Subject: a line that builds meal bowls

Hello,

We are a small firm that builds kitchen machinery to order, one customer at a time. Our customers run delivery kitchens and can't staff the evening rush. They need an automatic line that puts the ordered foods into a bowl, adds sauce, lids the bowl and hands it over in a sealed bag with cutlery. We expect to build 25 a year.

It must offer 18 foods and six sauces. Six foods stay at 60 °C or above and twelve at 5 °C or below; they are loaded at those temperatures. We need 250 bowls an hour, with each food within 5 g of the recipe. Each food's store holds at least 12 litres, and refilling one mustn't stop the others. A filled bowl weighs up to 1 kg.

The consumables are fixed: fibre bowls 190 x 130 mm over the rim and 45 mm high, with lids to match; sauces in 2 litre bags; block-bottom paper bags 260 x 204 x 300 mm; cutlery packs 170 x 40 x 12 mm. The supply is 208 V three-phase, 30 A.

The line has to fit a floor area of 6.5 x 3 m under a 2.5 m ceiling, and weigh no more than 1,700 kg. It comes in through a doorway 1.5 m wide and 2.1 m high.

Whatever touches food must come out without tools for the nightly wash. Opening a door must cut power to the moving parts behind it.

This is a premium product: hygiene and uptime come before price. We are stainless sheet-metal fabricators. At this volume we can't pay for moulds or press tools, and our few fitters work best on units that repeat.

Regards

# The design

**What the brief asks of the machine**

250 bowls an hour is one every 14.4 s. The load cases are a 1 kg bowl on the belts and in the gripper, 12 kg of food in a hopper, and the force that closes a lid.

**Fitting 18 foods into 6.5 m**

1. *Many bowls travel at once.* A single carriage would cover 5.2 m from the bowl store to the bagging cell. At 0.27 m/s that takes 19 s before it returns, so it misses the pace. Belts therefore step a row of bowls from station to station.

2. *The line is an L.* Each station takes 220 mm: a 210 mm cabinet and a 10 mm gap. In a straight row, the tower and six stations (1.54 m) plus the other wing, cell and ramp (5.18 m) make 6.7 m, which is too long. Folded, the line is 5.83 x 2.67 m, and the corner houses the cooler.

3. *Bowls don't turn at the corner.* They travel lengthwise on the short wing, and a 250 mm pusher sends them sideways onto the long one. A turntable would add a drive and gain nothing.

**Metering sticky food to 5 g**

4. *An open-coil auger doses each food.* A plain gate can't meter food that clings. The coil is 68 mm across with a 45 mm lead, so it moves at most 0.16 litre a turn. Then 5 g is about 11 degrees, and the drive must slow before the target.

5. *The bowl is weighed, not the hopper.* Finding 5 g in a hopper with 12 kg of food is far harder than in a 1 kg bowl. A platform between the belts rises 8 mm; the belts stand 2 mm above the deck, so the bowl clears them by 6 mm. It rests on a 5 kg load cell. The lift gives 60 N against about 10 N of bowl.

6. *The auger drive gives 6 N m.* A 375 mm head of food presses on the coil with 3.7 kPa x 0.0143 m² = 53 N. At a friction of 0.5 and a 34 mm radius that is 0.9 N m. The rest is for sticky food.

7. *The hopper pulls out forwards.* Two pins on the motor's dog drive a cross pin in the auger's hub, so nothing is unscrewed. To the brim the hopper holds about 16 litres: 6.4 in the upright top, 6.6 over the sloping front and 3.4 below.

**Hot and cold side by side**

8. *Each cabinet has about 20 mm of foam in its sides and back.* A hot one loses roughly 0.82 m² x 1.2 W/m²K x 40 K = 40 W. A 250 W fan heater behind each leaves room for opened lids.

9. *One cooler serves all cold cabinets.* Their gain is about 260 W. At a 4 K rise that takes 0.054 m³/s, or 6 m/s in a duct 98 x 89 mm inside. Twelve small coolers would mean twelve condensers to clean.

**Moving, lidding and bagging**

10. *Each belt zone has a 3 N m gearmotor.* Five full bowls at a friction of 0.4 need 20 N, or 0.5 N m on a 50 mm drum. The two belts have lace pins, so the decks lift off.

11. *The lid arm is 20 mm aluminium.* The press is limited to 400 N, 220 mm from the swing axis: 88 N m on a bearing rated for 150 N m of tilt. At the flange's edge the arm carries 400 N x 185 mm over a 70 x 20 mm section, 16 MPa. It bends about 0.3 mm; a 12 mm arm would bend 1.3 mm and close the lid unevenly. Two ribs bear the deck beneath. Each of the press's two carriages takes about 70 N m, and is bought for 150 N m.

12. *Ball-screw slides carry the bowl to the bag.* The lift moves about 10.6 kg including the bowl: 104 N of weight, and 53 N to accelerate at 5 m/s². Its servo gives 700 N. Both upright slides have power-off brakes. Fingers under the rim carry the bowl, so its weight doesn't depend on grip.

13. *A shutter closes the bowls' way in.* The four servos stay in safe torque off until it is down.

14. *The label seals the bag.* Two bars pinch the mouth and the order's label wraps over it, which saves a heat sealer.

**Power and hoses**

15. *Each rear housing has its own 24 V feed; only CAN links its boards to the next housing's.* The 10 A feeds let two augers a housing run together. Each dispenser has a safety relay that breaks the supply of its auger and its gate, so an open lid stops that food alone; a gate that only its board stops would still have power. Each sauce has its own bag, hose and peristaltic pump. Pan drains run to one tub.

**How it is made**

- Cabinets, pans, housings and cell walls: 304 sheet, with 430 where magnets must hold, laser-cut, folded and welded. No forming tool is needed beyond the press brake's.
- Cell frame: sawn 40 x 40 x 2 mm tube.
- Drums, hubs and dogs: turned stainless. Bushes and spout liners: turned acetal, which spares the rotating steel.
- Slide plates: laser-cut aluminium. Saddles and bearing blocks: milled.
- Foam: poured into the welded cabinets and floor trays, so welding heat never reaches it there. Doors and lids take cut boards before their last welds.
- Bought: motors, slides' rails and screws, load cells, pumps, cooler, printer, rollers, switches and electrical devices.

**Order of assembly**

1. Weld and passivate the sheet units, then foam the cabinets.
2. Fit drums, drives and weigh lifts to the pans; join the pans on their legs.
3. Add decks and belts, then the rear housings.
4. Hang the tower, dispensers and corner block, then the sauce cabinet.
5. Set the cell frame over the last pan; fit slides, bag belt and closing station.
6. Add ramp, hood, electrical box and cell door.
7. Close the rear covers last; they come off again for service.

**Check against the brief**

- 18 foods, six sauces: met.
- 12 litres a food: met, about 16 to the brim.
- Refilling without stopping the others: met in the power circuits, as each relay stops one food. A bowl that needs that food still holds up its row, so the controls must hold such orders back; that is still to be worked out.
- 250 bowls an hour: to be tested. The cell's moves add up to 8.3 s, or about 11 s with a new bag, before acceleration. Six hot augers need three rounds.
- 5 g: to be tested with each food.
- 60 °C and 5 °C: to be tested. The probes read cabinet air, not food.
- 1 kg bowl: met in the lift and belt drives.
- Consumables: met for bowls, lids and cutlery packs, with 2 to 6 mm of play in their guides, and for the 2 litre sauce bags, which hang 60 mm apart. Open for the paper bags, which hang by an extra 30 mm lip: the buyer must say whether his have one, or their magazine must change to hold plain bags.
- Sealed bag: to be tested. The label holds 50 mm of the 260 mm mouth; if the ends gape, label and pad must widen.
- Floor area and height: met, 5.83 x 2.67 x 2.23 m.
- 1,700 kg: to be weighed. The parts add up to about 1,460 kg. Hoppers full to the brim add some 290 kg of food, which would pass the limit: does the buyer's figure include food?
- Doorway: met. The cell frame is the largest unit, about 1.28 x 1.16 x 1.93 m.
- Supply: met; 5.5 kW draws about 15 A.
- Tool-free washing: met for hopper, auger, spout liner and floor tray; missed for the outlet gates and sauce nozzle block, which are screwed on and wiped in place. Captive thumb screws must hold both instead; how they fit in the small space beside a gate's servo is still to be worked out. The sauce hoses are to be tested with the pumps.
- Doors cut power: met for the dispensers, the cell and the hood. Missed for the tower, which has no switch, for the sauce cabinet, whose switches only inform its board, and for the lane, which has nothing in front of it that cuts power. The tower needs a door switch, and its drives and the sauce pumps each need a safety relay in their feed; where these sit and how their leads run is still to be worked out.
- Price: not costed.

Two more weak spots remain. The lane is open for 55 mm below the front guard, and further under the sauce cabinet and at its end beside the tower, so fingers can reach the belts. The front rails must rise past trimmed decks to the guard, the last one on up to the sauce cabinet and the cell with a slot for the shutter, and the tower's outer side must reach down almost to the deck. Each rail needs a switch that cuts the lane's drives when it comes off. I still have to work out how the rails close the inner corner and yet let the decks out, how the last one clears the shutter, and how the switches join the stop button's circuit. The magazines are small: 80 bowls last 19 minutes at full pace, 60 lids 14 and 50 cutlery packs 12. Lids and cutlery lie behind the cell door, so refilling them stops the line, and once the missing door circuits are in, the tower too stops while bowls are refilled, and all six sauces while one bag is changed: can the buyer spare someone for that in the rush, or must the magazines grow?

**Fingers in the lane, doors that cut no power**

The model that follows has none of these changes yet. Rails, tower side, door circuits and thumb screws hold up its release; the magazines wait for the buyer's answer.

design.py (build123d, millimetres) builds the pieces and their assembly, and ends with product, the parts list, where each made piece names the folder of its shop programs. Its other words: bodies: what moves as one, the first standing still; joins: how the copies of a body hold; joints: a tree, each at 0 in the pose drawn; couples: gears, screws, belts and cables; cables: drawn only; order: each copy with the way it comes from, and how far; show: about six seconds of the product at work; carries: the load of its use; yearly: how many are made in a year; spec: the ratings, loads, sizes and flows of such a product; drives: what moves each axis; tools: tool points with their payload. Part 1 of 7:

FILE: design.py
"""Bowl-building line: a bowl tower, 18 food dispensers on two wings, a sauce cabinet, and a cell that lids and bags."""

from functools import cache
from math import atan2, cos, degrees, hypot, pi, radians, sin, tan

from build123d import *


# The origin is on the floor under the inner corner of the dispenser doors. Each unit (station, conveyor section,
# rear housing, tower) has its own frame: x along the bowls' travel, y in depth behind the doors, z above the floor.

# ---------------------------------------------------------------- line
PITCH = 220
CORNER_GAP = 15                 # from the corner to the first seam of either wing
SHORT_COUNT, LONG_COUNT = 6, 12
LANE = 150                      # middle of the bowls' lane
THIN, SKIN, SHEET, THICK, PLATE, HEAVY = 1, 1.5, 2, 3, 5, 8
CLEAR, THREAD_PITCH = {3: 3.4, 4: 4.5, 5: 5.5, 6: 6.6, 8: 9}, {3: 0.5, 4: 0.7, 5: 0.8, 6: 1, 8: 1.25}
BOWL_X, BOWL_Y, BOWL_HIGH, BOWL_RIM, BOWL_TAPER, BOWL_CORNER = 130, 190, 45, 4, 5, 18
BOWL_WALL = 0.8                 # bowls nest 7.2 apart
FINE_PITCH, SPONGE = {5: 0.5, 12: 1}, 4
SPARE_BOWL, SPARE_TURN = (-285, -1658), -25

# ---------------------------------------------------------------- dispenser
CAB_WIDE, CAB_FRONT, CAB_BACK, CAB_Z, CAB_TOP = 210, 36, 465, 310, 812
CAB_FLOOR, CAB_REAR = CAB_Z + SHEET, CAB_BACK - SHEET
CAB_NOSE = 4                    # floor and top frame run forward to here, for the door's pin
LINING = 23                     # side and back walls with foam and liner
BACK_Y = CAB_BACK - LINING
DOOR_THICK, DOOR_Z, DOOR_TOP, DOOR_BEVEL = 28, 321, 810, (7, 12)
FOAM_BOARD = 20                 # rigid PIR board: one layer in a door, two in a lid
PIVOT_IN, PIVOT_Y, PIN = 9, 15, 6
PULL_IN, PULL_Z, PULL_LONG, PULL_OUT, PULL_ROD = 25, 690, 92, 34, 8
SUNK_IN, SUNK_Z, SUNK_WIDE, SUNK_HIGH = 52, 696, 54, 108
LID_TOP, LID_SKIRT, LID_NOSE, LID_BEVEL, LID_TAB = 865, 820, 835, 24, 86
LID_PIVOT = (424, 842)
LID_LENS_IN = 25
SQUEEZE, BUSH_HOLE = 1, 9       # how far door and lid press their 9 mm gaskets; the seat of the door's bush
DOOR_SWITCH, SWITCH_LEAD_Z, LID_SWITCH_Y = (-20, 21), CAB_FLOOR + 4.5, 100
KEY_HOLE, DOOR_KEY, LID_KEY_IN = 8, (DOOR_SWITCH[0], 18), 33  # the switches' coded magnets
AUGER_Z, AUGER_D, AUGER_WIRE, AUGER_LEAD, AUGER_TURNS = 420, 68, 8, 45, 5
HOPPER_HALF, HOPPER_FRONT, HOPPER_REAR, HOPPER_TOP, TROUGH_R, TROUGH_SLOPE = 78, 205, 415, 795, 37, 25
HOPPER_BROW, HOPPER_KNEE, RUNNER_Z = 55, 530, 375
SPOUT_D, SPOUT_LONG = 76.2, 37
SPOUT_Y = HOPPER_FRONT - THIN - SPOUT_LONG
FLAP_D, FLAP_CIRCLE, FLAP_SLIT, FLAP_SEAT, COIL_PLAY = 88, 79, 1.5, 8, 1.2
HUB_Y, HUB_LONG, JOURNAL, BUSH_D, BUSH_FLANGE, BUSH_TAIL = 376, 25, 16, 21, 14, 11
DOG_Y, DOG_D, DOG_HEAD, DOG_SCREW_Z = 437, 22, (50, 8), 20
CROSS_Y, CROSS_LONG, DRIVE_PINS, DRIVE_PIN_OUT = HOPPER_REAR + BUSH_TAIL + 3.5, 44, [(PIN, 17), (-PIN, -17)], 16
NEMA23_HOLES, NEMA23_PILOT, FLANGE_THICK = 47.14, 38.1, 10  # NEMA 23 face
FLANGE_Y = CAB_BACK + SKIN
GATE_AXIS, GATE_X, GATE_TIP, GATE_TOP = (184, 323), 44, 117, 332.5
CHUTE_SIZE, CHUTE_TOP = (80, 60), 372
SERVO_SCREWS = [(64, 180), (64, 208)]
AIR_Z, BAFFLE_Z = (560, 720), 670   # return and supply of chilled or heated air
AIR_TUBE, COLLAR_D = 50.8, 88.9     # 2 and 3.5 inch tube through the back's foam
AIR_D = AIR_TUBE - 2 * SKIN
HEATER_WIDE, HEATER_DEEP, HEATER_Z, HEATER_EAR = 84, 80, (525, 755), 4.5
HANG_Z, HANG_IN = 790, 45
LEAD_HOLE, PROBE_AT, FOAM_HOLE, FOAM_WAYS = (68, 326), (-55, 634), 10, 360
MOUTH_Z = (337, 800)            # the clear opening behind the door
GUARD_SCREW_Y = 62
SAUCE_WIDE, SAUCE_RISE, SAUCE_LIFT = 420, 38, 12

# ---------------------------------------------------------------- conveyor
SECTION = 5 * PITCH
PAN_FRONT, PAN_BACK, PAN_Z, PAN_LIP, PAN_FLARE = 32, 608, 130, 16, 13
PAN_FLOOR, SHELF_Z, DECK_Z = PAN_Z + SHEET, 208, 210
RAIL_FRONT, RAIL_TOP = PAN_FRONT - SHEET, 204
SHELF_FRONT, SHELF_BACK, DECK_BACK = 360, 600, 388
LEG_D, LEG_IN, LEG_ROWS, LEG_PLATE = 41, 50, (56, 560), (76, 41)
KNOB_Z = 173
DRUM_D, DRUM_IN, BELT_WIDE, BELT_THICK, BELT_GAUGE = 50, 37, 20, 2, 84
DRUM_Z, BELT_Z = DECK_Z - DRUM_D / 2, DECK_Z + BELT_THICK
DRUM_HALF = 61                  # from the lane to a bearing's shoulder
BEARING, SEAT, JOURNAL_FIT = (12, 28, 8), 28.02, 12.01  # 6001 with C3 clearance, its sliding seat and its journal
BLOCK_WIDE, BLOCK_THICK, BLOCK_SCREWS = 44, 14, 28
BELT_MOTOR_Y, BELT_MOTOR_CIRCLE = 232, 35
JOINT_BOLTS = [(y, z) for y in (265, 335) for z in (148, 190)]
PLATFORM, WEIGH_STROKE, CELL_Z = (100, 54), 8, 189
LIFT_SCREWS, CELL_SCREWS = 36, (20, 32)
FOOT_ROWS, DROP, DROP_HOLE, WEB_Z = (542, 578), (-45, 535), 26, 152  # the housing's screws and the cable drop
GUARD_FRONT, GUARD_Z, GUARD_DEEP, GUARD_CHAMFER, GUARD_SEAM, GUARD_END = 22, 265, 62, 70, 60, 1675
PUSH_Z, PUSH_FEET, SKID_GAUGE, SKID_SIZE = 232, (405, 445), 100, (20, 58)
LANE_GUIDE, LANE_PLAY, LANE_LEAD_IN = 8, 2.5, 60  # a square bar each side of the bowl's foot, and the mitre of its ends
SENSOR_AHEAD, STOP_AHEAD, ANVIL_GAUGE, ANVIL_Z = 80, 50, 70, 166
DRAIN_D, DRAIN_Y, DRAIN_TAIL, DRAIN_Z, DRAIN_ROW, DRAIN_FALL = 24, 300, 48, 114, 490, 0.006

# ---------------------------------------------------------------- rear housing
HOUSE_BACK, HOUSE_KNEE, HOUSE_BROW, HOUSE_TOP = 640, 860, 505, 1350
HOUSE_LEAN = degrees(atan2(HOUSE_BROW - CAB_BACK, HOUSE_TOP - HOUSE_KNEE))
LAMP_Z, LAMP_WIDE, LAMP_HIGH, LAMP_HOLE = 1150, 24, 60, 12
DUCT_HIGH, DUCT_DEEP, LAGGING = 100, 90, 13   # 260 W of heat gain at a rise of 4 K take 6 m/s
BOARD_Z, BOARD_Y, BOARD_SIZE, RAIL_SHORT = 838, 486, (130, 72), 20
RELAY_X, RELAY_SIZE = 82, (22.5, 90, 75)
PLUGS = {**{name: (x, 26) for name, x in (("probe", -58), ("door switch", -48.5), ("load cell", -36.5), ("lift", -22), ("auger", -2.5), ("belt", 22), ("bowl sensor", 40.5), ("gate", 52.5))},
         "bus in": (-40, -26), "lamp": (0, -26), "bus out": (40, -26)}   # on the board
BUS_AT, BUS_HOLE = (590, 1120), 60  # the harness's way through the ribs
COVER_ROWS, RIB_FLANGE, RIB_SCREW = (300, 1250), 24, 14
RIB_BOLTS = [(560, 420), (560, 1250)]
FACET_BACK, FACET_Z, FACET_TIP = 185, 1025, 905
PANEL_X, PANEL_SIZE, PANEL_Z, BUTTON_HOLE, VISOR_X = -38, (92, 212), 1182, 22.3, -24
STOP_AT, BUTTONS_AT = (PANEL_X, 1256), [(PANEL_X + x, z) for z in (1194, 1134, 1098) for x in (-21, 21)]
CORNER_LID_SCREWS = [(-462, 5), (-462, 45)]
COOLER_X, COOLER_Y, COOLER_TOP, COOLER_SCREWS = (-500, -20), (180, 600), 790, [(-440, 616), (-80, 616)]
HATCH_X, HATCH_Z = (-530, CORNER_GAP - SKIN), (275, 830)

# ---------------------------------------------------------------- sauce cabinet, inside
SAUCES, SAUCE_STEP, RACK_Y, RACK_Z, RACK_ROD = 6, 60, (80, 360), 800, 8
PUMP_Y, PUMP_Z, PUMP_SCREWS = 300, 435, 72
NOZZLE_AT, NOZZLE_SCREWS, NOZZLE_HIGH, HOSE = (-PITCH / 2, LANE), 68, 22, 8
APRON_Z, APRON_END = 276, 160

# ---------------------------------------------------------------- bowl tower
TOWER_NEAR, TOWER_FAR = -PITCH / 2, PITCH / 2 - 3.5     # inner faces of its sides
TOWER_NOSE, TOWER_FRONT, TOWER_HEEL, TOWER_LOW, TOWER_SILL, TOWER_TOP, TOWER_SEAM = 175, 232, 372, 325, 500, 1262, 787
TOWER_DOOR, TOWER_BROW, TOWER_HINGES, TOWER_PULL = (208, 1210), (190, 1214, 1247), (545, 1160), (-15, 917)
STACK_Y, SCROLL_X, SCROLL_OUT, SCROLL_D, SCROLL_TOP, SCROLL_LONG = 295, 42, 88, 52, 444, 90
SCROLL_LEAD, SCROLL_GROOVE, SCROLL_DEEP, SCROLL_HUB, SCROLL_HUB_D = 10, 5, 4, 13, 24
SCROLL_PLATE, NEMA17_HOLES, NEMA17_PILOT = 447, 31, 22  # NEMA 17 face
CUP_STROKE, CUP_TAIL, FEED_STROKE, CORNER_STROKE = 115, (20, 35), 160, 250
FEED_NOSE, CORNER_NOSE = STACK_Y + BOWL_X / 2 + 8, LANE + BOWL_X / 2 + 10
STACK_HIGH, STACK_LIFT, GUIDE_LONG, TOWER_HINGE, CATCH_Z = 600, 145, 700, (16, 42, 21, 3), (518, 1196)
CATCH_DEEP = 44
KEEPER_WIDE, KEEPER_SHORT, KEEPER_LONG = 30, 32, 62

# ---------------------------------------------------------------- cell, in the line's frame
CELL_LEFT, CELL_POST, CELL_RIGHT, CELL_BACK, CELL_SIDE_BACK = 3095, 3188, 4372, 890, 620
CELL_FLOOR, CELL_TOP, CELL_LOW, ROOF, ROOF_SKIRT = 100, 1770, 345, 1925, 65
PLINTH_FRONT, PLINTH_TOP, PLINTH_LEFT, PLINTH_SLIT = -75, 220, ((3560, 230), 3622), (244, 142)
ROOF_BOX, TRUNK_Y, TRUNK_TOP = (3420, 3915, 225, 590), (480, 580), 1845
HINGE_AXIS, HINGE_D, HINGE_Z, DOOR_ANGLE, PANEL_ANGLE = (4132, -32), 40, (362, 975, 1588), 50, 33
HINGE_HIGH, HINGE_LEAF, SLEEVE_Z, SLEEVE_D, SLEEVE_WALL, PROP_D = 95, 78, 1815, 49, 4, 36
CELL_DOOR_LOW, CELL_DOOR_NOTCH, DOOR_CORNER, DOOR_RIB_Z = 166, (52, 365), 18, (250, 1000, 1750)
UPPER_WINDOW, LOWER_WINDOW, WINDOW_R, PANE, PANE_LAP = (1089, 1707), (271, 985), 40, 3, 12
LEFT_WINDOW, SMALL_WINDOW, WINDOW_NOTCH, WRAP_WINDOW, NARROW_WINDOW = (33, 407), (1445, 1707), (120, 420), (66, 140), (75, 207)
WALL_SEAM, DOOR_CATCHES = 1028, [(3225, 430), (3225, 1712)]
SCREEN_AT, SCREEN_SIZE = (215, 1238), (376, 306)
TUBE = 40                       # 40 x 40 x 2 frame
STACK_LIGHT, LIGHT_TIERS, ROOF_PROPS = (4060, 60), (72, 68, 59), [(4062, 12), (4100, 800)]
BOX_X, BOX_Y, BOX_Z, BOX_RAILS = (2836, 3320), (400, 640), (1610, 2230), (1710, 1825, 1965, 2125)
ELBOW_AT, CONDUIT_D, INDICATOR_AT, ISOLATOR_AT = (2995, 470), 36, (2992, 1652), (455, 2032)
BREATHER_AT, BREATHER_HOLE = (3084, 470), 8
JUNCTION_X, JUNCTION_Y, JUNCTION_Z, PIPE_D, PIPE_STEP = (2708, 2796), (430, 595), (2060, 2208), 42, 1455

# ---------------------------------------------------------------- the cell's four slides and what they carry
SLIDE_WIDE, SLIDE_BASE, RAIL_GAUGE, RAIL_PITCH, SCREW_Z, SADDLE_TOP, SADDLE_LONG = 132, 10, 96, 60, 32, 66, 48
CARRIAGE_TOP, CARRIAGE_HOLES, NUT_D, NUT_CIRCLE, OVERRUN, MOUNT_X = 28, 26, 28, 38, 50, 134  # 15 mm profile rail, 16 mm ball screw
THRUST_BEARING, THRUST_THICK, THRUST_LIP, CAP_HOLES, SCREW_END = (12, 32, 15.9), 21, 5.2, (32, 26), 10  # double-row bearing 3201, and the screw's end as for a BK12 support
CARRIAGE_LOW, LIMIT_Y, LIMIT_GAP, LIMIT_PAST, DOWEL, BUMPER = 4.3, 35.5, 0.8, 3, (4, 12), (12, 18)
DOWEL_HOLE = 3.98               # reamed for a press fit
SERVO_PILOT, SERVO_CIRCLE, SERVO_SHAFT = 50, 70, 14     # 60 mm servo flange
PAYLOAD_HOLES = (32, 28)
PRESS_STROKE, LIFT_STROKE, REACH_STROKE, OPENER_STROKE = 150, 700, 410, 270
LIFT_POSE, REACH_POSE, OPENER_POSE = 490, 65, 215
PRESS_LOW, LIFT_LOW, LIFT_X, LIFT_POST_Y, OPENER_AT = 358, 570, 3625, 352, (3790, 401, 330)
SWING_RADIUS, LID_PAD, SUCKER_D, SUCKER_HIGH, MAGAZINE_HIGH, MAGAZINE_SHELF, LIDS_HIGH = 220, (BOWL_X - 2, BOWL_Y - 2), 50, 14, 175, 42, 120
SWING_D, SWING_FLANGE, SWING_HIGH, BRACKET_THICK, ARM_THICK = 110, 70, 104, 12, 20
BAG_SIZE, BAG_BELT_AT, BAG_BELT_ANGLE, BAG_BELT_SPAN, BAG_BELT_WIDE, BAG_BELT_Z = (260, 204, 300), (3670, 105), 19, 640, 260, 148
BUNDLE, BAG_LIP, WICKET_SLOPE, WICKET_WIRE, WICKET_GAUGE, WICKET_Y, WICKET_POST, BUNDLE_WELL = 160, 30, 25, 4, 140, -178, (12, 60, 346), 115
TAKE_UP, JACK_X, JACK_OUT, CABLE_END, CABLE_FLATS = 10, 13, 4, 12, 10   # the bag belt's idler slides; a powered roller's hollow end is M12 x 1

# ---------------------------------------------------------------- the shutter, and the station that closes a bag
SHUTTER_X, SHUTTER_Y, SHUTTER_Z, SHUTTER_STROKE = (CELL_LEFT + 6, 3305), (-26, 46, 450), (369, 573), 150
SHUTTER_HANGER, SHUTTER_SWITCH = (100, 579), (21, 385)
CLOSE_AT, CLOSE_Z, CLOSE_POST_Y = (4150, 262), 528, 228
CLOSER_X, CLOSER_GAUGE, CLOSER_Z, CLOSER_REACH, CLOSER_SWING, CLOSER_BAR = 133, 36, 510, 126, 95.5, 265
TAMP_X, TAMP_PAD, TAMP_STROKE, PRINTER_BOX, PRINTER_HIGH = 40, (50, 52), 150, ((10, 150), (38, 238)), 300
PACK_X, PACK_ROOM, PACK_GAP, PACKS_HIGH, PACK_STROKE, PACK_PUSHER = -77, (44, 176), 14, 600, 50, (4, -56)

# ---------------------------------------------------------------- outfeed
HOOD_X, HOOD_Y, HOOD_Z, HOOD_TOP, HOOD_SKIRT = (4406, 4916), (156, 476), (149, 770), 834, 54
BAG_SENSOR, HOOD_CATCH, HOOD_FOOT_SCREWS = (5112, 148), (4895, 640), [(4600, 184), (4880, 184)]
HOOD_WINDOW, HOOD_HINGES, HOOD_HINGE = ((4486, 4827), (368, 597)), (203, 722), (16, 25, 36, 3)
RAMP_Y, RAMP_END, RAMP_LOW = (178, 473), 5191, 52
ROLLER_D, ROLLER_STEP, ROLLER_FIRST, ROLLER_FALLS = 38, 50, (4417, 154), [7.4] * 8 + [2.5] * 7


# ================================================================ sketches and features
CUT = Mode.SUBTRACT
PLANES = {"x": Plane.YZ, "y": Plane.XZ, "z": Plane.XY}
WAYS = {"x": (1, 0, 0), "y": (0, 1, 0), "z": (0, 0, 1)}
THROUGH = (-5000, 5000)


def both(size, middle=0):
    return middle - size / 2, middle + size / 2


def grid(us, vs):
    return [(u, v) for u in us for v in vs]


def outline(corners):
    """A sketch through corners (u, v), or (u, v, radius) where one is rounded."""
    with BuildSketch() as sketch:
        Polygon(*[c[:2] for c in corners], align=None)
        for u, v, radius in (c for c in corners if len(c) == 3 and c[2]):
            fillet(sketch.vertices().sort_by_distance((u, v, 0))[0], radius)
    return sketch.sketch


def circles(d, spots=((0, 0),)):
    with BuildSketch() as sketch:
        with Locations(*spots):
            Circle(d / 2)
    return sketch.sketch


def oblongs(wide, high, spots=((0, 0),), radius=0):
    with BuildSketch() as sketch:
        with Locations(*spots):
            if 2 * radius >= min(wide, high):
                SlotOverall(max(wide, high), min(wide, high), rotation=90 * (high > wide))
            elif radius:
                RectangleRounded(wide, high, radius)
            else:
                Rectangle(wide, high)
    return sketch.sketch


def pane(us, vs, radius=0):
    return oblongs(us[1] - us[0], vs[1] - vs[0], [(sum(us) / 2, sum(vs) / 2)], radius)


def beside(path, gap):
    """The path moved gap to its left."""
    points = [Vector(*p[:2]) for p in path]
    lefts = [Vector(a.Y - b.Y, b.X - a.X).normalized() for a, b in zip(points, points[1:])]
    moved = [p + (m + n) * (gap / (1 + m.dot(n))) for p, m, n in zip(points, lefts[:1] + lefts, lefts + lefts[-1:])]
    return [(p.X, p.Y) for p in moved]


def strip(path, t):
    """The section of a folded sheet whose metal lies left of the path. The inner radius of a bend is t, or a corner's third number."""
    near, far = [p[:2] for p in path], beside(path, t)
    for k in range(1, len(path) - 1):
        a, b, c = (Vector(*p[:2]) for p in path[k - 1:k + 2])
        inner, left = (*path[k], t)[2], (b - a).cross(c - b).Z > 0
        near[k], far[k] = (*near[k], inner + t * left), (*far[k], inner + t * (not left))
    return outline(near + far[::-1])


def pad(sketch, axis, span, mode=Mode.ADD):
    """Extrudes a sketch over span. Along x its coordinates are (y, z), along y (x, z), along z (x, y); axis may be a Plane."""
    plane, way = (axis, axis.z_dir) if isinstance(axis, Plane) else (PLANES[axis], Vector(WAYS[axis]))
    extrude(Pos(way * min(span)) * (plane.location * sketch), amount=abs(span[1] - span[0]), dir=way, mode=mode)


def block(xs, ys, zs, mode=Mode.ADD):
    pad(pane(sorted(xs), sorted(ys)), "z", zs, mode)


def rod(d, axis, span, spots=((0, 0),)):
    pad(circles(d, spots), axis, span)


def holes(d, axis, spots=((0, 0),), span=THROUGH):
    pad(circles(d, spots), axis, span, CUT)


def turned(profile, mode=Mode.ADD):
    """Revolves (diameter, z) corners about z."""
    revolve(Plane.XZ.location * outline([(c[0] / 2, *c[1:]) for c in profile]), Axis.Z, mode=mode)


def tapped(d, axis, spots, mouth, deep):
    """Blind tapped holes from the face at mouth, drilled three pitches deeper; deep is signed."""
    holes(d, axis, spots, (mouth, mouth + deep))
    holes(d - THREAD_PITCH[d], axis, spots, (mouth, mouth + deep * (1 + 3 * THREAD_PITCH[d] / abs(deep))))


def countersinks(d, spots, z, way):
    """Seats for ISO 10642 heads in the face at z, which looks along way (1 or -1) on z."""
    holes(CLEAR[d], "z", spots)
    head = 2.24 * d + 0.2
    with Locations(*[Pos(u, v, z) * Rot(90 + 90 * way, 0, 0) for u, v in spots]):
        Cone(head / 2, 0, head / 2, align=(Align.CENTER, Align.CENTER, Align.MIN), mode=CUT)


def skirts(corners, top, t, drops):
    """A flat top through corners (anticlockwise) with a skirt folded down at each edge; drops gives their depths, 0 for none."""
    edges = list(zip(corners, corners[1:] + corners[:1]))
    pad(outline(corners), "z", (top - t, top))
    for ((a, b), drop) in zip(edges, drops):
        if drop:
            pad(pane((-2 * t, 50), (top - 50, top + 50)), upright(a, b), (-20, hypot(b[0] - a[0], b[1] - a[1]) + 20), CUT)
    for ((a, b), drop) in zip(edges, drops):
        if drop:
            pad(strip([(0, top - drop), (0, top), (-3 * t, top)], t), upright(a, b), (4 * t, hypot(b[0] - a[0], b[1] - a[1]) - 4 * t))


def upright(a, b):
    """The upright plane across the edge a to b: u points to its right, v up, and the normal runs from b to a."""
    along = Vector(b[0] - a[0], b[1] - a[1]).normalized()
    return Plane((*b[:2], 0), x_dir=(along.Y, -along.X, 0), z_dir=-along)


def facing(a, b):
    """The upright plane of the wall from a to b: u runs along it from a, v up, and the normal points to its right."""
    along = Vector(b[0] - a[0], b[1] - a[1]).normalized()
    return Plane((*a[:2], 0), x_dir=along, z_dir=(along.Y, -along.X, 0))


def aim(x, y, z, way):
    """The place of a round piece at a point, with its z along way."""
    turn = {"+z": (0, 0, 0), "-z": (180, 0, 0), "+y": (-90, 0, 0), "-y": (90, 0, 0), "+x": (0, 90, 0), "-x": (0, -90, 0)}[way]
    return Pos(x, y, z) * Rot(*turn)


# ================================================================ standard parts
@cache
def make_screw(kind, d, long):
    """ISO 4762 cap, ISO 7380 button, ISO 10642 countersunk or ISO 4026 set screw."""
    with BuildPart() as part:
        if kind == "ISO4762":
            head = {3: 5.5, 4: 7, 5: 8.5, 6: 10, 8: 13}[d]
            turned([(0, -long), (d, -long), (d, 0), (head, 0), (head, d), (0, d)])
        elif kind == "ISO7380":
            head = {3: 5.7, 4: 7.6, 5: 9.5, 6: 10.5}[d]
            turned([(0, -long), (d, -long), (d, 0), (head, 0), (head, 0.1 * d), (0.8 * d, 0.55 * d), (0, 0.55 * d)])
        elif kind == "ISO10642":
            turned([(0, -long), (d, -long), (d, -0.62 * d), (2.24 * d, 0), (0, 0)])
        else:
            rod(d, "z", (-long, 0))
    return part.part


@cache
def make_ring(bore, outside, wide):
    """A bearing's ring, a shaft seal, a washer or a clip."""
    with BuildPart() as part:
        turned([(bore, 0), (outside, 0), (outside, wide), (bore, wide)])
    return part.part


@cache
def make_nut(d):
    """ISO 4032; M12 is the thin nut ISO 4035."""
    flats, high = {5: (8, 4.7), 8: (13, 6.8), 12: (18, 6)}[d]
    with BuildPart() as part:
        with BuildSketch():
            RegularPolygon(flats / 2, 6, major_radius=False)
        extrude(amount=high)
        holes(d, "z")
    return part.part


@cache
def make_rod(d, long):
    with BuildPart() as part:
        rod(d, "z", (0, long))
    return part.part


def make_thumb_screw():
    """DIN 653 M4 x 6."""
    with BuildPart() as part:
        turned([(0, -6), (4, -6), (4, 0), (16, 0), (16, 3.5), (0, 3.5)])
    return part.part


def make_earth_lug():
    with BuildPart() as part:
        rod(10, "z", (0, THIN))
        block((0, 12), both(5), (0, THIN))
        block((10, 20), both(5), (0, 5))
        holes(5.3, "z")
    return part.part


def make_clinch_nut():
    with BuildPart() as part:
        turned([(6, -0.9), (8.7, -0.9), (8.7, 0), (11, 0), (11, 4), (6, 4)])
    return part.part


def make_snap_lamp(wide, high, proud, hole, panel):
    """A lamp or lens that snaps into a round hole of a panel."""
    with BuildPart() as part:
        pad(oblongs(wide, high, radius=wide / 2), "z", (0, proud))
        turned([(hole - 2, 0), (hole - 0.2, 0), (hole - 0.2, -panel), (hole + 0.8, -panel), (hole - 0.4, -panel - 5), (hole - 2, -panel - 5)])
    return part.part


def make_gland(hole, panel, bore):
    with BuildPart() as part:
        add(make_snap_lamp(hole + 12, hole + 12, 22, hole, panel))
        holes(bore, "z")
    return part.part


def make_cable_bush(hole, panel):
    with BuildPart() as part:
        add(make_snap_lamp(hole + 4, hole + 4, 1.5, hole, panel))
        holes(hole - 2, "z")
    return part.part


def make_bowl():
    with BuildPart() as part:
        for wall, low, mode in ((0, 0, Mode.ADD), (BOWL_WALL, BOWL_WALL, CUT)):
            sections = [Pos(0, 0, z) * oblongs(BOWL_X - 2 * less, BOWL_Y - 2 * less, radius=BOWL_CORNER - wall)
                        for z, less in ((low, BOWL_RIM + BOWL_TAPER + wall), (BOWL_HIGH, BOWL_RIM + wall))]
            loft(sections, mode=mode)
            if not wall:
                pad(oblongs(BOWL_X, BOWL_Y, radius=BOWL_CORNER + BOWL_RIM), "z", (BOWL_HIGH - 2, BOWL_HIGH))
    return part.part


# ================================================================ dispenser; the sauce cabinet is the same with other sizes
def pivots(wide):
    return grid(both(wide - 2 * PIVOT_IN), [PIVOT_Y])


def flange_holes(x=0, z=0):
    return grid(both(NEMA23_HOLES, x), both(NEMA23_HOLES, z))


def hang_holes(x=0):
    return grid(both(CAB_WIDE - 2 * HANG_IN, x), [HANG_Z])


def heater_holes(x=0):
    return grid(both(HEATER_WIDE + 16, x), (HEATER_Z[0] + 10, HEATER_Z[1] - 10))


def air_ports(wide):
    return grid([0], AIR_Z) if wide == CAB_WIDE else grid(both(PITCH), [z - SAUCE_LIFT for z in AIR_Z])


def gate_way():
    return pane((-GATE_X, GATE_X + 2), (GATE_TIP - 5, GATE_AXIS[0] + 14), 4)


def cabinet_spine(wide, rise):
    """Floor and back in one sheet, with a lip under the door."""
    with BuildPart() as part:
        pad(strip([(CAB_NOSE + 6, CAB_Z), (CAB_BACK, CAB_Z), (CAB_BACK, CAB_TOP + rise - SKIN)], SHEET), "x", both(wide))
        pad(strip([(CAB_NOSE - 2, DOOR_Z - 1), (CAB_NOSE - 2, CAB_Z), (CAB_NOSE + 8, CAB_Z)], SHEET), "x", both(wide - 70))
        pad(oblongs(26, 12, grid(both(wide - 26), [CAB_NOSE + 6])), "z", (CAB_Z, CAB_FLOOR))
        holes(BUSH_HOLE, "z", pivots(wide))
        holes(FOAM_HOLE, "y", grid((*both(wide - LINING), 0), [CAB_TOP - 22]))  # the foam goes in here
    return part.part


def make_cabinet_spine():
    with BuildPart() as part:
        add(cabinet_spine(CAB_WIDE, 0))
        pad(gate_way(), "z", (CAB_Z, CAB_FLOOR), CUT)  # outlet
        holes(CLEAR[3], "z", SERVO_SCREWS)
        holes(CLEAR[4], "z", [(0, GUARD_SCREW_Y)])
        holes(4, "y", hang_holes() + [PROBE_AT])
        holes(16, "y", [LEAD_HOLE])
        holes(DOG_HEAD[0] + 2, "y", [(0, AUGER_Z)])
        holes(CLEAR[5], "y", flange_holes(0, AUGER_Z))
        holes(AIR_D, "y", air_ports(CAB_WIDE))
    return part.part


def side_outline(rise):
    top = CAB_TOP + rise - SKIN
    return outline([(CAB_FRONT, CAB_FLOOR), (CAB_REAR - 2, CAB_FLOOR), (CAB_REAR, CAB_FLOOR + 2), (CAB_REAR, top - 2), (CAB_REAR - 2, top), (CAB_FRONT, top)])


def make_cabinet_side(rise=0):
    with BuildPart() as part:
        pad(side_outline(rise), "x", both(SKIN))
    return part.part


def foam_ways(middle):
    return grid([CAB_BACK - LINING / 2], both(FOAM_WAYS, middle))


def make_liner(rise=0):
    """The inner skin of a side wall, about its mid height; x = 0 is the cabinet's outer face."""
    half = (CAB_TOP + rise - SKIN - CAB_FLOOR) / 2
    with BuildPart() as part:
        pad(strip([(-LINING, CAB_REAR), (-LINING, CAB_FRONT), (-SKIN, CAB_FRONT)], THIN), "z", (-half, half))
        holes(FOAM_HOLE, "x", foam_ways(0))
        for z in (-half, half):
            pad(outline([(CAB_REAR - 2, z), (CAB_REAR, z + 2), (CAB_REAR + 2, z), (CAB_REAR, z - 2)]), "x", THROUGH, CUT)
    return part.part


def make_back_liner(wide=CAB_WIDE, rise=0):
    with BuildPart() as part:
        pad(pane(both(wide - 2 * LINING), (CAB_FLOOR, CAB_TOP + rise - SKIN)), "y", (BACK_Y, BACK_Y + THIN))
        holes(AIR_D, "y", air_ports(wide))
        holes(16, "y", [LEAD_HOLE])
        holes(4, "y", [PROBE_AT])
        if wide == CAB_WIDE:
            holes(COLLAR_D - 2 * SKIN, "y", [(0, AUGER_Z)])
    return part.part


def make_insulation(wide=CAB_WIDE, rise=0):
    """Sides and back are foamed in one shot, through the holes in the side liners."""
    screws = hang_holes() if wide == CAB_WIDE else [(x, z - SAUCE_LIFT) for x, z in SAUCE_HANG]
    zs = (CAB_FLOOR + 2, CAB_TOP + rise - SKIN)
    with BuildPart() as part:
        pad(pane(both(wide - 2 * LINING), zs), "y", (BACK_Y + THIN, CAB_REAR))
        for side in (-1, 1):
            block(sorted((side * (wide / 2 - LINING + THIN), side * (wide / 2 - SKIN))), (CAB_FRONT + 2, CAB_REAR - 2), (CAB_FLOOR, zs[1]))
        rod(FOAM_HOLE, "x", both(wide - LINING), foam_ways((CAB_FLOOR + zs[1]) / 2))
        holes(AIR_TUBE, "y", air_ports(wide))
        holes(18, "y", [LEAD_HOLE])
        holes(5, "y", [PROBE_AT])
        holes(5, "y", screws, (CAB_REAR - 4, CAB_REAR))
        if wide == CAB_WIDE:
            holes(COLLAR_D, "y", [(0, AUGER_Z)])
    return part.part


def make_sleeve(d):
    """Joins the back to its liner, and keeps the foam out of a way through both."""
    return make_pipe(d, SKIN, CAB_REAR - BACK_Y - THIN)


def make_air_baffle():
    """Parts supply from return, so that the air passes over the hopper, down the door and back under the trough."""
    half = CAB_WIDE / 2 - LINING
    with BuildPart() as part:
        block((-half, half - 8), (HOPPER_REAR + 4, BACK_Y), (BAFFLE_Z, BAFFLE_Z + THIN))
    return part.part


TRAY_Y = (CAB_FRONT + 3, BACK_Y - 1)


def tray_openings(wide):
    """The outlet, and the notch for the leads."""
    outlet = oblongs(CHUTE_SIZE[0] - 2 * SKIN, CHUTE_SIZE[1] - 2 * SKIN, [(0, LANE)], SKIN) if wide == CAB_WIDE else oblongs(NOZZLE_SCREWS + 18, 54, [NOZZLE_AT], 9)
    return outlet + oblongs(14, 36, [(LEAD_HOLE[0], TRAY_Y[1])], 3)


def make_floor_tray(wide=CAB_WIDE):
    """The insulated floor; it lifts out over the sill to be washed."""
    half, top = wide / 2 - LINING - 2, MOUTH_Z[0]
    with BuildPart() as part:
        pad(strip([(half, CAB_FLOOR), (half, top), (-half, top), (-half, CAB_FLOOR)], THIN), "y", TRAY_Y)
        pad(tray_openings(wide), "z", THROUGH, CUT)
    return part.part


def make_floor_insulation(wide=CAB_WIDE):
    """Foamed into the tray with a closed skin; it has a well for the gate and grooves for the leads."""
    half, (x, _), (u, _) = wide / 2 - LINING - 4, DOOR_SWITCH, LEAD_HOLE
    grooves = pane((3 * x - 6, 8), (0, GUARD_SCREW_Y + 28)) + pane(both(12, 3 * x), TRAY_Y) + pane((3 * x, u), (TRAY_Y[1] - 50, TRAY_Y[1]))
    with BuildPart() as part:
        block(both(2 * half), TRAY_Y, (CAB_FLOOR, MOUTH_Z[0] - THIN))
        pad(tray_openings(wide) + pane(both(16, u), (TRAY_Y[1] - 50, BACK_Y)), "z", THROUGH, CUT)
        pad(grooves, "z", (CAB_FLOOR, CAB_FLOOR + 10), CUT)
        if wide == CAB_WIDE:
            pad(gate_way() + pane((GATE_X - 4, half + 1), (GATE_AXIS[0] - 22, GATE_AXIS[0] + 36)) + pane((u - 8, half + 1), (GATE_AXIS[0], BACK_Y)), "z", THROUGH, CUT)
    return part.part


def make_chute():
    wide, deep = CHUTE_SIZE
    with BuildPart() as part:
        pad(oblongs(wide, deep, radius=2 * SKIN) - oblongs(wide - 2 * SKIN, deep - 2 * SKIN, radius=SKIN), "z", (0, CHUTE_TOP - MOUTH_Z[0]))
    return part.part


def make_top_frame(wide=CAB_WIDE):
    """Closes the side walls. Its lip backs the door's gasket; it carries the door's pin and two forks for the lid."""
    y, z = LID_PIVOT
    lug = wide / 2 - THIN - 0.5
    with BuildPart() as part:
        block(both(wide), (CAB_NOSE, CAB_BACK), (CAB_TOP - SKIN, CAB_TOP))
        block(both(wide - 2 * LINING + 3), (0, CAB_FRONT + 5), THROUGH, CUT)
        pad(strip([(CAB_FRONT + 8, CAB_TOP), (CAB_FRONT, CAB_TOP), (CAB_FRONT, MOUTH_Z[1])], SKIN), "x", both(wide - 2 * LINING - 1))
        pad(oblongs(20, 30, grid(both(wide), [y])), "z", THROUGH, CUT)
        pad(strip([(-lug, z + 10), (-lug, CAB_TOP - SKIN), (lug, CAB_TOP - SKIN), (lug, z + 10)], SKIN), "y", both(24, y))
        pad(pane(both(wide - 2 * LINING - 10), (HOPPER_BROW + 2, y - 40), 10), "z", THROUGH, CUT)
        pad(oblongs(PIN + 0.3, 20, [(y, z + (20 - PIN - 0.3) / 2)], PIN), "x", THROUGH, CUT)
        holes(PIN + 0.3, "z", pivots(wide))
    return part.part


def make_sill_bar(wide=CAB_WIDE):
    """Spans the foot of the opening, and backs the door's gasket."""
    with BuildPart() as part:
        pad(pane(both(wide - 2 * LINING - 1), (CAB_FLOOR, MOUTH_Z[0])), "y", (CAB_FRONT, CAB_FRONT + SKIN))
        holes(5, "y", [(DOOR_SWITCH[0], SWITCH_LEAD_Z)])  # the switch's sleeve, sealed with silicone
    return part.part


def make_hopper_rest():
    """The hopper's feet slide along it and drop into its four slots."""
    half = CAB_WIDE / 2 - LINING
    with BuildPart() as part:
        pad(strip([(half, RUNNER_Z - 22), (half, RUNNER_Z), (-half, RUNNER_Z), (-half, RUNNER_Z - 22)], SKIN), "y", (HOPPER_FRONT - 20, HOPPER_REAR + 10))
        pad(pane(both(2 * half - 44), (HOPPER_FRONT + 5, HOPPER_REAR - 15), 10), "z", THROUGH, CUT)
        pad(oblongs(10, 3, grid(both(2 * half - 24), (HOPPER_FRONT, HOPPER_REAR))), "z", THROUGH, CUT)
    return part.part


def make_door_gasket(wide=CAB_WIDE, rise=0):
    with BuildPart() as part:
        pad(pane(both(wide - 4), (DOOR_Z + 2, DOOR_TOP + rise - 2), 4), "y", (DOOR_THICK - SQUEEZE, CAB_FRONT))
        pad(pane(both(wide - 2 * LINING + 4), (DOOR_Z + 14, DOOR_TOP + rise - 10), 4), "y", THROUGH, CUT)
    return part.part


def make_lid_gasket(wide=CAB_WIDE):
    with BuildPart() as part:
        pad(pane(both(wide - 4), (CAB_FRONT, LID_PIVOT[0] - 26), 4), "z", (CAB_TOP, LID_SKIRT + SQUEEZE))
        pad(pane(both(wide - 2 * LINING - 6), (HOPPER_BROW, LID_PIVOT[0] - 38), 10), "z", THROUGH, CUT)
    return part.part


def door_path(rise):
    top, (deep, high) = DOOR_TOP + rise, DOOR_BEVEL
    return [(DOOR_THICK, top), (deep, top), (0, top - high), (0, DOOR_Z + high), (deep, DOOR_Z), (DOOR_THICK, DOOR_Z)]


def make_door_skin(wide=CAB_WIDE, rise=0, sunk=False, hinge=1):
    """hinge is 1 where the pin is on the right, -1 on the left."""
    with BuildPart() as part:
        pad(strip(door_path(rise), SKIN), "x", both(wide))
        holes(PIN + 0.3, "z", [(hinge * (wide / 2 - PIVOT_IN), PIVOT_Y)])
        holes(KEY_HOLE, "z", [DOOR_KEY], (DOOR_Z, DOOR_Z + SKIN))
        if sunk:
            pad(oblongs(SUNK_WIDE - 10, SUNK_HIGH - 10, [(hinge * (SUNK_IN - wide / 2), SUNK_Z)], 4), "y", THROUGH, CUT)
        else:
            holes(PULL_ROD + 0.2, "y", grid([PULL_IN - wide / 2], both(PULL_LONG, PULL_Z + rise)))
    return part.part


def make_door_back(wide=CAB_WIDE, rise=0):
    inner = beside(door_path(rise), SKIN)
    with BuildPart() as part:
        pad(strip([(wide / 2, 0), (wide / 2, DOOR_THICK), (-wide / 2, DOOR_THICK), (-wide / 2, 0)], THIN), "z", (DOOR_Z, DOOR_TOP + rise))
        pad(outline([inner[0], *[(*p, SKIN) for p in inner[1:-1]], inner[-1]]), "x", THROUGH, Mode.INTERSECT)
    return part.part


def make_door_insulation(wide=CAB_WIDE, rise=0, sunk=False):
    """About its mid thickness; it stops short of the pin."""
    with BuildPart() as part:
        pad(pane(both(wide - 2 * PIVOT_IN - 10), (DOOR_Z + DOOR_BEVEL[1], DOOR_TOP + rise - DOOR_BEVEL[1])), "y", both(FOAM_BOARD))
        if sunk:
            pad(oblongs(SUNK_WIDE - 6, SUNK_HIGH - 6, [(SUNK_IN - wide / 2, SUNK_Z)], 4), "y", THROUGH, CUT)
    return part.part


def make_pull():
    """A bow of rod whose ends stand in the holes of a door; y = 0 is the door's face."""
    reach = PULL_ROD / 2 - PULL_OUT
    with BuildPart() as part:
        with BuildLine(Plane.YZ):
            FilletPolyline((4, -PULL_LONG / 2), (reach, -PULL_LONG / 2), (reach, PULL_LONG / 2), (4, PULL_LONG / 2), radius=1.5 * PULL_ROD)
        with BuildSketch(Plane((0, 4, -PULL_LONG / 2), z_dir=(0, -1, 0))):
            Circle(PULL_ROD / 2)
        sweep()
    return part.part


def make_sunk_pull():
    with BuildPart() as part:
        pad(oblongs(SUNK_WIDE, SUNK_HIGH, radius=8), "y", (-3, 0))
        pad(oblongs(SUNK_WIDE - 10.4, SUNK_HIGH - 10.4, radius=4), "y", (0, 20))
        pad(oblongs(SUNK_WIDE - 9.2, 20), "y", (SKIN, SKIN + 2))  # barbs
        pad(oblongs(SUNK_WIDE - 14, SUNK_HIGH - 14, radius=3), "y", (-3, 18), CUT)
    return part.part


def make_pin(long):
    """A headed hinge pin; its head stands on z = 0."""
    with BuildPart() as part:
        turned([(0, -long), (PIN - 0.6, -long), (PIN, 0.3 - long), (PIN, 0), (PIN + 3, 0), (PIN + 3, 1.8), (0, 1.8)])
    return part.part


def make_door_bush():
    """Snaps into the cabinet's floor; the door turns on its collar."""
    with BuildPart() as part:
        add(make_snap_lamp(12, 12, DOOR_Z - CAB_FLOOR, BUSH_HOLE, SHEET))
        holes(PIN + 0.3, "z")
    return part.part


def lens_place(wide):
    return Pos(wide / 2 - LID_LENS_IN, LID_BEVEL / 3, LID_NOSE + (LID_TOP - LID_NOSE) / 3) * Rot(degrees(atan2(LID_TOP - LID_NOSE, LID_BEVEL)), 0, 0)


def make_lid(wide=CAB_WIDE):
    """Open, it leans on the rear housing."""
    y, z = LID_PIVOT
    heel = z - LID_SKIRT
    rear = y + heel + 2
    with BuildPart() as part:
        pad(strip([(wide / 2, LID_SKIRT), (wide / 2, LID_TOP), (-wide / 2, LID_TOP), (-wide / 2, LID_SKIRT)], THIN), "y", (LID_BEVEL + 2, rear))
        for x in both(wide - THIN):
            pad(outline([(0, LID_SKIRT), (LID_BEVEL + 2, LID_SKIRT), (LID_BEVEL + 2, LID_TOP - 3), (LID_BEVEL - 2, LID_TOP - 3), (0, LID_NOSE)]), "x", both(THIN, x))
        pad(strip([(LID_BEVEL + 4, LID_TOP), (LID_BEVEL, LID_TOP), (0, LID_NOSE), (0, LID_SKIRT - 1)], THIN), "x", both(wide - 5))
        pad(oblongs(wide, 16, grid(both(wide + LID_TAB), [LID_SKIRT])) & oblongs(wide - 4, 2000), "y", (-1, 2), CUT)
        pad(outline([(y, LID_SKIRT), (y + heel, LID_SKIRT, heel - 0.5), (y + heel, z), (rear, LID_TOP - 6), (rear + 9, LID_TOP - 6), (rear + 9, LID_SKIRT - 9), (y, LID_SKIRT - 9)]), "x", THROUGH, CUT)
        holes(8, Plane(lens_place(wide)), span=(-3, 3))
    return part.part


def lid_key(wide):
    return wide / 2 - LID_KEY_IN, LID_SWITCH_Y


def make_lid_liner(wide=CAB_WIDE):
    """Closes the lid from below, and lies on its gasket."""
    with BuildPart() as part:
        block(both(wide - 2 * THIN), (THIN, LID_PIVOT[0] - 13), (LID_SKIRT, LID_SKIRT + THIN))
        holes(KEY_HOLE, "z", [lid_key(wide)])
    return part.part


def make_lid_insulation(wide=CAB_WIDE):
    with BuildPart() as part:
        block(both(wide - 2 * THIN - 4), (LID_BEVEL + 4, LID_PIVOT[0] - 19), (0, FOAM_BOARD))
        holes(2 * KEY_HOLE, "z", [lid_key(wide)])
    return part.part


def hopper_front_path():
    return [(HOPPER_FRONT, RUNNER_Z), (HOPPER_FRONT, HOPPER_KNEE), (HOPPER_BROW, HOPPER_KNEE + HOPPER_FRONT - HOPPER_BROW), (HOPPER_BROW, HOPPER_TOP)]


def hopper_feet(ys):
    pad(oblongs(8, 6, grid(both(CAB_WIDE - 2 * LINING - 24), [RUNNER_Z])), "y", ys)


def make_hopper_shell():
    """Two walls and the round trough between them."""
    apex = AUGER_Z - (TROUGH_R + THIN) / sin(radians(TROUGH_SLOPE))
    knee = apex + HOPPER_HALF / tan(radians(TROUGH_SLOPE))
    low, bend, brow, high = hopper_front_path()
    with BuildPart() as part:
        pad(strip([(-HOPPER_HALF, HOPPER_TOP), (-HOPPER_HALF, knee, 4), (0, apex, TROUGH_R), (HOPPER_HALF, knee, 4), (HOPPER_HALF, HOPPER_TOP)], THIN), "y", (HOPPER_BROW, HOPPER_REAR))
        pad(outline([low, (*bend, 2 * THIN), (*brow, THIN), high, (0, HOPPER_TOP), (0, RUNNER_Z)]), "x", THROUGH, CUT)
    return part.part


def make_hopper_front():
    with BuildPart() as part:
        pad(strip(hopper_front_path(), THIN), "x", both(2 * HOPPER_HALF + 4))
        hopper_feet((HOPPER_FRONT - THIN, HOPPER_FRONT))
        holes(SPOUT_D - 2 * SKIN, "y", [(0, AUGER_Z)])
    return part.part


def make_hopper_rear():
    ys = (HOPPER_REAR, HOPPER_REAR + THIN)
    with BuildPart() as part:
        pad(pane(both(2 * HOPPER_HALF + 4), (RUNNER_Z, HOPPER_TOP), 2), "y", ys)
        hopper_feet(ys)
        holes(BUSH_D + 0.2, "y", [(0, AUGER_Z)])
    return part.part


def make_spout():
    with BuildPart() as part:
        rod(SPOUT_D, "z", (0, SPOUT_LONG))
        holes(SPOUT_D - 2 * SKIN, "z")
    return part.part


def flap_screws():
    return grid(both(FLAP_CIRCLE * cos(pi / 4)), both(FLAP_CIRCLE * cos(pi / 4)))


def make_spout_liner():
    """The coil's front bearing, which keeps it off the steel. It snaps into the spout, whose end lies on z = 0, and its flange carries the flap."""
    bore, seat, neck = AUGER_D + COIL_PLAY, SPOUT_D - 2 * SKIN - 0.1, SPOUT_LONG + THIN + 0.2
    with BuildPart() as part:
        turned([(bore, -FLAP_SEAT), (FLAP_D, -FLAP_SEAT), (FLAP_D, 0), (seat, 0), (seat, neck), (seat + 0.8, neck), (seat - 0.4, neck + 3), (bore + 1.6, neck + 3), (bore, neck + 1)])
        holes(3, "z", flap_screws(), (-FLAP_SEAT, 0))
    return part.part


def make_spout_flap():
    """Four silicone petals hold the food back until the auger pushes it through them."""
    bore = AUGER_D + COIL_PLAY
    with BuildPart() as part:
        rod(FLAP_D, "z", (0, THICK))
        pad(oblongs(bore - 2, FLAP_SLIT) + oblongs(FLAP_SLIT, bore - 2), "z", THROUGH, CUT)
        holes(CLEAR[3], "z", flap_screws())
    return part.part


def make_flap_ring():
    with BuildPart() as part:
        rod(FLAP_D, "z", (0, THIN))
        holes(AUGER_D + COIL_PLAY, "z")
        holes(CLEAR[3], "z", flap_screws())
    return part.part


def make_auger_bush():
    """Snaps into the hopper's rear plate, which lies on z = 0."""
    with BuildPart() as part:
        turned([(JOURNAL + 0.3, 0.5 - BUSH_FLANGE), (JOURNAL + 1.3, -BUSH_FLANGE), (36, -BUSH_FLANGE), (36, 0), (BUSH_D, 0), (BUSH_D, THIN + 0.2), (BUSH_D + 0.8, THIN + 0.2),
                (BUSH_D - 0.4, 4), (BUSH_D - 0.4, BUSH_TAIL), (JOURNAL + 0.3, BUSH_TAIL)])
    return part.part


def make_auger_hub():
    """The coil is welded on its rim; the cross pin in its tail drives it, and keeps it in the hopper."""
    drum, tail = AUGER_D - 2 * AUGER_WIRE, DOG_Y - 1.5 - HUB_Y
    with BuildPart() as part:
        turned([(0, 0), (drum - 2, 0), (drum, 1), (drum, HUB_LONG - 0.2), (JOURNAL, HUB_LONG - 0.2), (JOURNAL, tail - 1), (JOURNAL - 2, tail), (0, tail)])
        holes(PIN + 0.1, "y", [(0, CROSS_Y - HUB_Y)])
    return part.part


def make_cross_pin():
    """A spring ball each side of the hub holds it; a thumb pushes it out."""
    half = CROSS_LONG / 2
    with BuildPart() as part:
        turned([(0, -half), (PIN - 1.2, -half), (PIN, 0.6 - half), (PIN, half - 0.6), (PIN - 1.2, half), (0, half)])
        with Locations(*[(0, PIN / 2 - 1, z) for z in both(JOURNAL + 2.4)]):
            Sphere(1.5)
    return part.part


def make_auger_coil():
    with BuildPart() as part:
        with BuildLine() as path:
            Helix(AUGER_LEAD, AUGER_LEAD * AUGER_TURNS, (AUGER_D - AUGER_WIRE) / 2)
        with BuildSketch(Plane(path.line @ 0, z_dir=(0, 1, 0))):
            Circle(AUGER_WIRE / 2)
        sweep(is_frenet=True)
    return part.part


DOG_LONG = FLANGE_Y + FLANGE_THICK - 2.5 - DOG_Y

def make_dog():
    """Its two pins leave the cross pin 140 degrees of play, so that the hopper lifts and pulls off at any angle; after a dose the drive backs off a quarter turn."""
    head, thick = DOG_HEAD
    with BuildPart() as part:
        turned([(0, 0), (head - 2, 0), (head, 1), (head, thick), (DOG_D, thick), (DOG_D, DOG_LONG - 0.5), (DOG_D - 1, DOG_LONG), (12, DOG_LONG), (12, DOG_LONG - 26), (0, DOG_LONG - 26)])
        holes(PIN, "z", DRIVE_PINS)
        holes(5, "y", [(0, DOG_SCREW_Z)], (-DOG_D, 0))
    return part.part


def make_drive_pin():
    """Its point turns the cross pin aside as the hopper slides in; z = 0 is the dog's face."""
    d, seat = PIN + 0.03, DOG_HEAD[1]
    with BuildPart() as part:
        turned([(0, -DRIVE_PIN_OUT), (1, -DRIVE_PIN_OUT), (d, 5 - DRIVE_PIN_OUT), (d, seat - 0.5), (d - 1, seat), (0, seat)])
    return part.part


def make_motor_flange():
    """Centres the gearmotor and holds the lip seal."""
    with BuildPart() as part:
        turned([(NEMA23_PILOT + 1, 0), (79, 0), (80, 0.5), (80, FLANGE_THICK - 0.5), (79, FLANGE_THICK), (NEMA23_PILOT + 1, FLANGE_THICK), (NEMA23_PILOT, FLANGE_THICK - 0.5), (NEMA23_PILOT, 0.5)])
        holes(CLEAR[5], "z", flange_holes())
    return part.part


def make_feeder_motor():
    """Planetary gearmotor with its encoder; the face lies on z = 0 and the shaft points to -z."""
    with BuildPart() as part:
        pad(oblongs(57, 57, radius=4), "z", (0, 62))
        turned([(0, -2), (NEMA23_PILOT - 0.1, -2), (NEMA23_PILOT - 0.1, 1), (54, 1), (54, 132), (44, 132), (44, 150), (0, 150)])
        holes(12.2, "z", span=(-2, 28.2))
        holes(18.2, "z", span=(21.8, 28.2))
        holes(5, "z", flange_holes(), (0, 12))
    return part.part


def make_shaft(d, out, inside, flat=0):
    """A motor's shaft, standing out to -z, with a flat on its -y side."""
    with BuildPart() as part:
        rod(d - 0.02, "z", (-out, inside))
        rod(d + 6, "z", (inside - 6, inside))
        if flat:
            block(both(d), (flat - d / 2, -d), (-out, -5), CUT)
    return part.part


def gate_face():
    return pane(both(2 * GATE_X - 6), (GATE_TIP, GATE_AXIS[0]), 2)


def make_gate():
    """It shuts upward against the floor tray, and overlaps the outlet all round."""
    y, z = GATE_AXIS
    with BuildPart() as part:
        pad(gate_face(), "z", (GATE_TOP - SKIN, GATE_TOP))
        pad(strip([(GATE_X, z - 10), (GATE_X, GATE_TOP), (GATE_X - 8, GATE_TOP)], SKIN), "y", (y - 20, y))
        pad(pane((y - 10, y + 10), (z - 10, z + 5), 3), "x", (GATE_X - SKIN, GATE_X))
        holes(CLEAR[3], "x", grid(both(11, y), [z]))
    return part.part


def make_gate_seal():
    """Seals the outlet, and keeps the gate above the dew point."""
    with BuildPart() as part:
        pad(gate_face(), "z", (GATE_TOP, GATE_TOP + SPONGE))
    return part.part


def make_gate_servo():
    y, _ = GATE_AXIS
    with BuildPart() as part:
        pad(pane((y - 12, y + 34), (CAB_FLOOR, CAB_FLOOR + 22), 2), "x", (GATE_X + 6, GATE_X + 34))
        holes(6.2, "x", [GATE_AXIS], (GATE_X, GATE_X + 12))
        holes(3, "z", SERVO_SCREWS, (CAB_FLOOR, CAB_FLOOR + 6))
    return part.part


def make_gate_horn():
    y, z = GATE_AXIS
    with BuildPart() as part:
        rod(17, "x", (GATE_X, GATE_X + 5.5), [GATE_AXIS])
        rod(6, "x", (GATE_X, GATE_X + 12), [GATE_AXIS])
        holes(3, "x", grid(both(11, y), [z]), (GATE_X, GATE_X + 5.5))
    return part.part


def make_door_switch():
    """Lies under the door's lower edge; the moulded sleeve of its lead passes the sill bar."""
    x, y = DOOR_SWITCH
    with BuildPart() as part:
        pad(oblongs(24, 10, [DOOR_SWITCH], 2), "z", (CAB_FLOOR, DOOR_Z - 1.5))
        rod(4.8, "y", (y, CAB_FRONT + 3), [(x, SWITCH_LEAD_Z)])
    return part.part


def make_probe():
    with BuildPart() as part:
        rod(9, "z", (0, 6))
        turned([(0, 0), (4, 0), (4, -8), (3, -8), (3, -40), (0, -40)])
    return part.part


def make_heater():
    """Enclosed fan heater behind the housing's front, which lies on y = 0: it draws from the lower port and blows into the upper."""
    with BuildPart() as part:
        pad(pane(both(HEATER_WIDE), HEATER_Z, 6), "y", (0, HEATER_DEEP))
        pad(oblongs(HEATER_WIDE + 28, 14, [(0, z) for _, z in heater_holes()[:2]], 3), "y", (0, HEATER_EAR))
        pad(oblongs(AIR_D + 2, AIR_Z[1] - AIR_Z[0] + AIR_D + 2, [(0, sum(AIR_Z) / 2)], AIR_D), "y", (15, HEATER_DEEP - 20), CUT)
        holes(AIR_D, "y", air_ports(CAB_WIDE), (0, 20))
        holes(CLEAR[3], "y", heater_holes())
    return part.part


def make_case(xs, ys, zs, threads=(), radius=2):
    """A plain bought box. threads: (d, axis, spots, span) for each set of tapped holes."""
    with BuildPart() as part:
        pad(pane(xs, ys, radius), "z", zs)
        for d, axis, spots, span in threads:
            holes(d, axis, spots, span)
    return part.part


# ================================================================ conveyor section; x runs from 0 to its length
class Section:
    """One belt zone: where it stands, where its belts begin and end, and where its stations."""

    def __init__(self, name, place, long, belts, weighs, knobs, legs, shelf, feet, pusher=None, stops=()):
        self.name, self.place, self.long, self.weighs, self.knobs, self.legs, self.shelf, self.feet, self.pusher = name, place, long, weighs, knobs, legs, shelf, feet, pusher
        self.idler, self.drive = belts[0] + DRUM_IN, belts[1] - DRUM_IN
        self.deck_screws = grid((belts[0] + 75, min(belts[1], knobs[-1] + 110) - 75), [PAN_FRONT + 9])
        self.drops = [x + DROP[0] for x in weighs + [pusher] * (name == "end") + list(stops[-1:]) * (name == "cell")]
        self.sensors = grid([weighs[-1] - SENSOR_AHEAD, *stops], [LANE])  # they look up between the belts, and the belt's encoder counts on from the bowl's edge
        self.drain = (long / 2, DRAIN_Y)


def bays(*numbers):
    return [(k - 0.5) * PITCH for k in numbers]
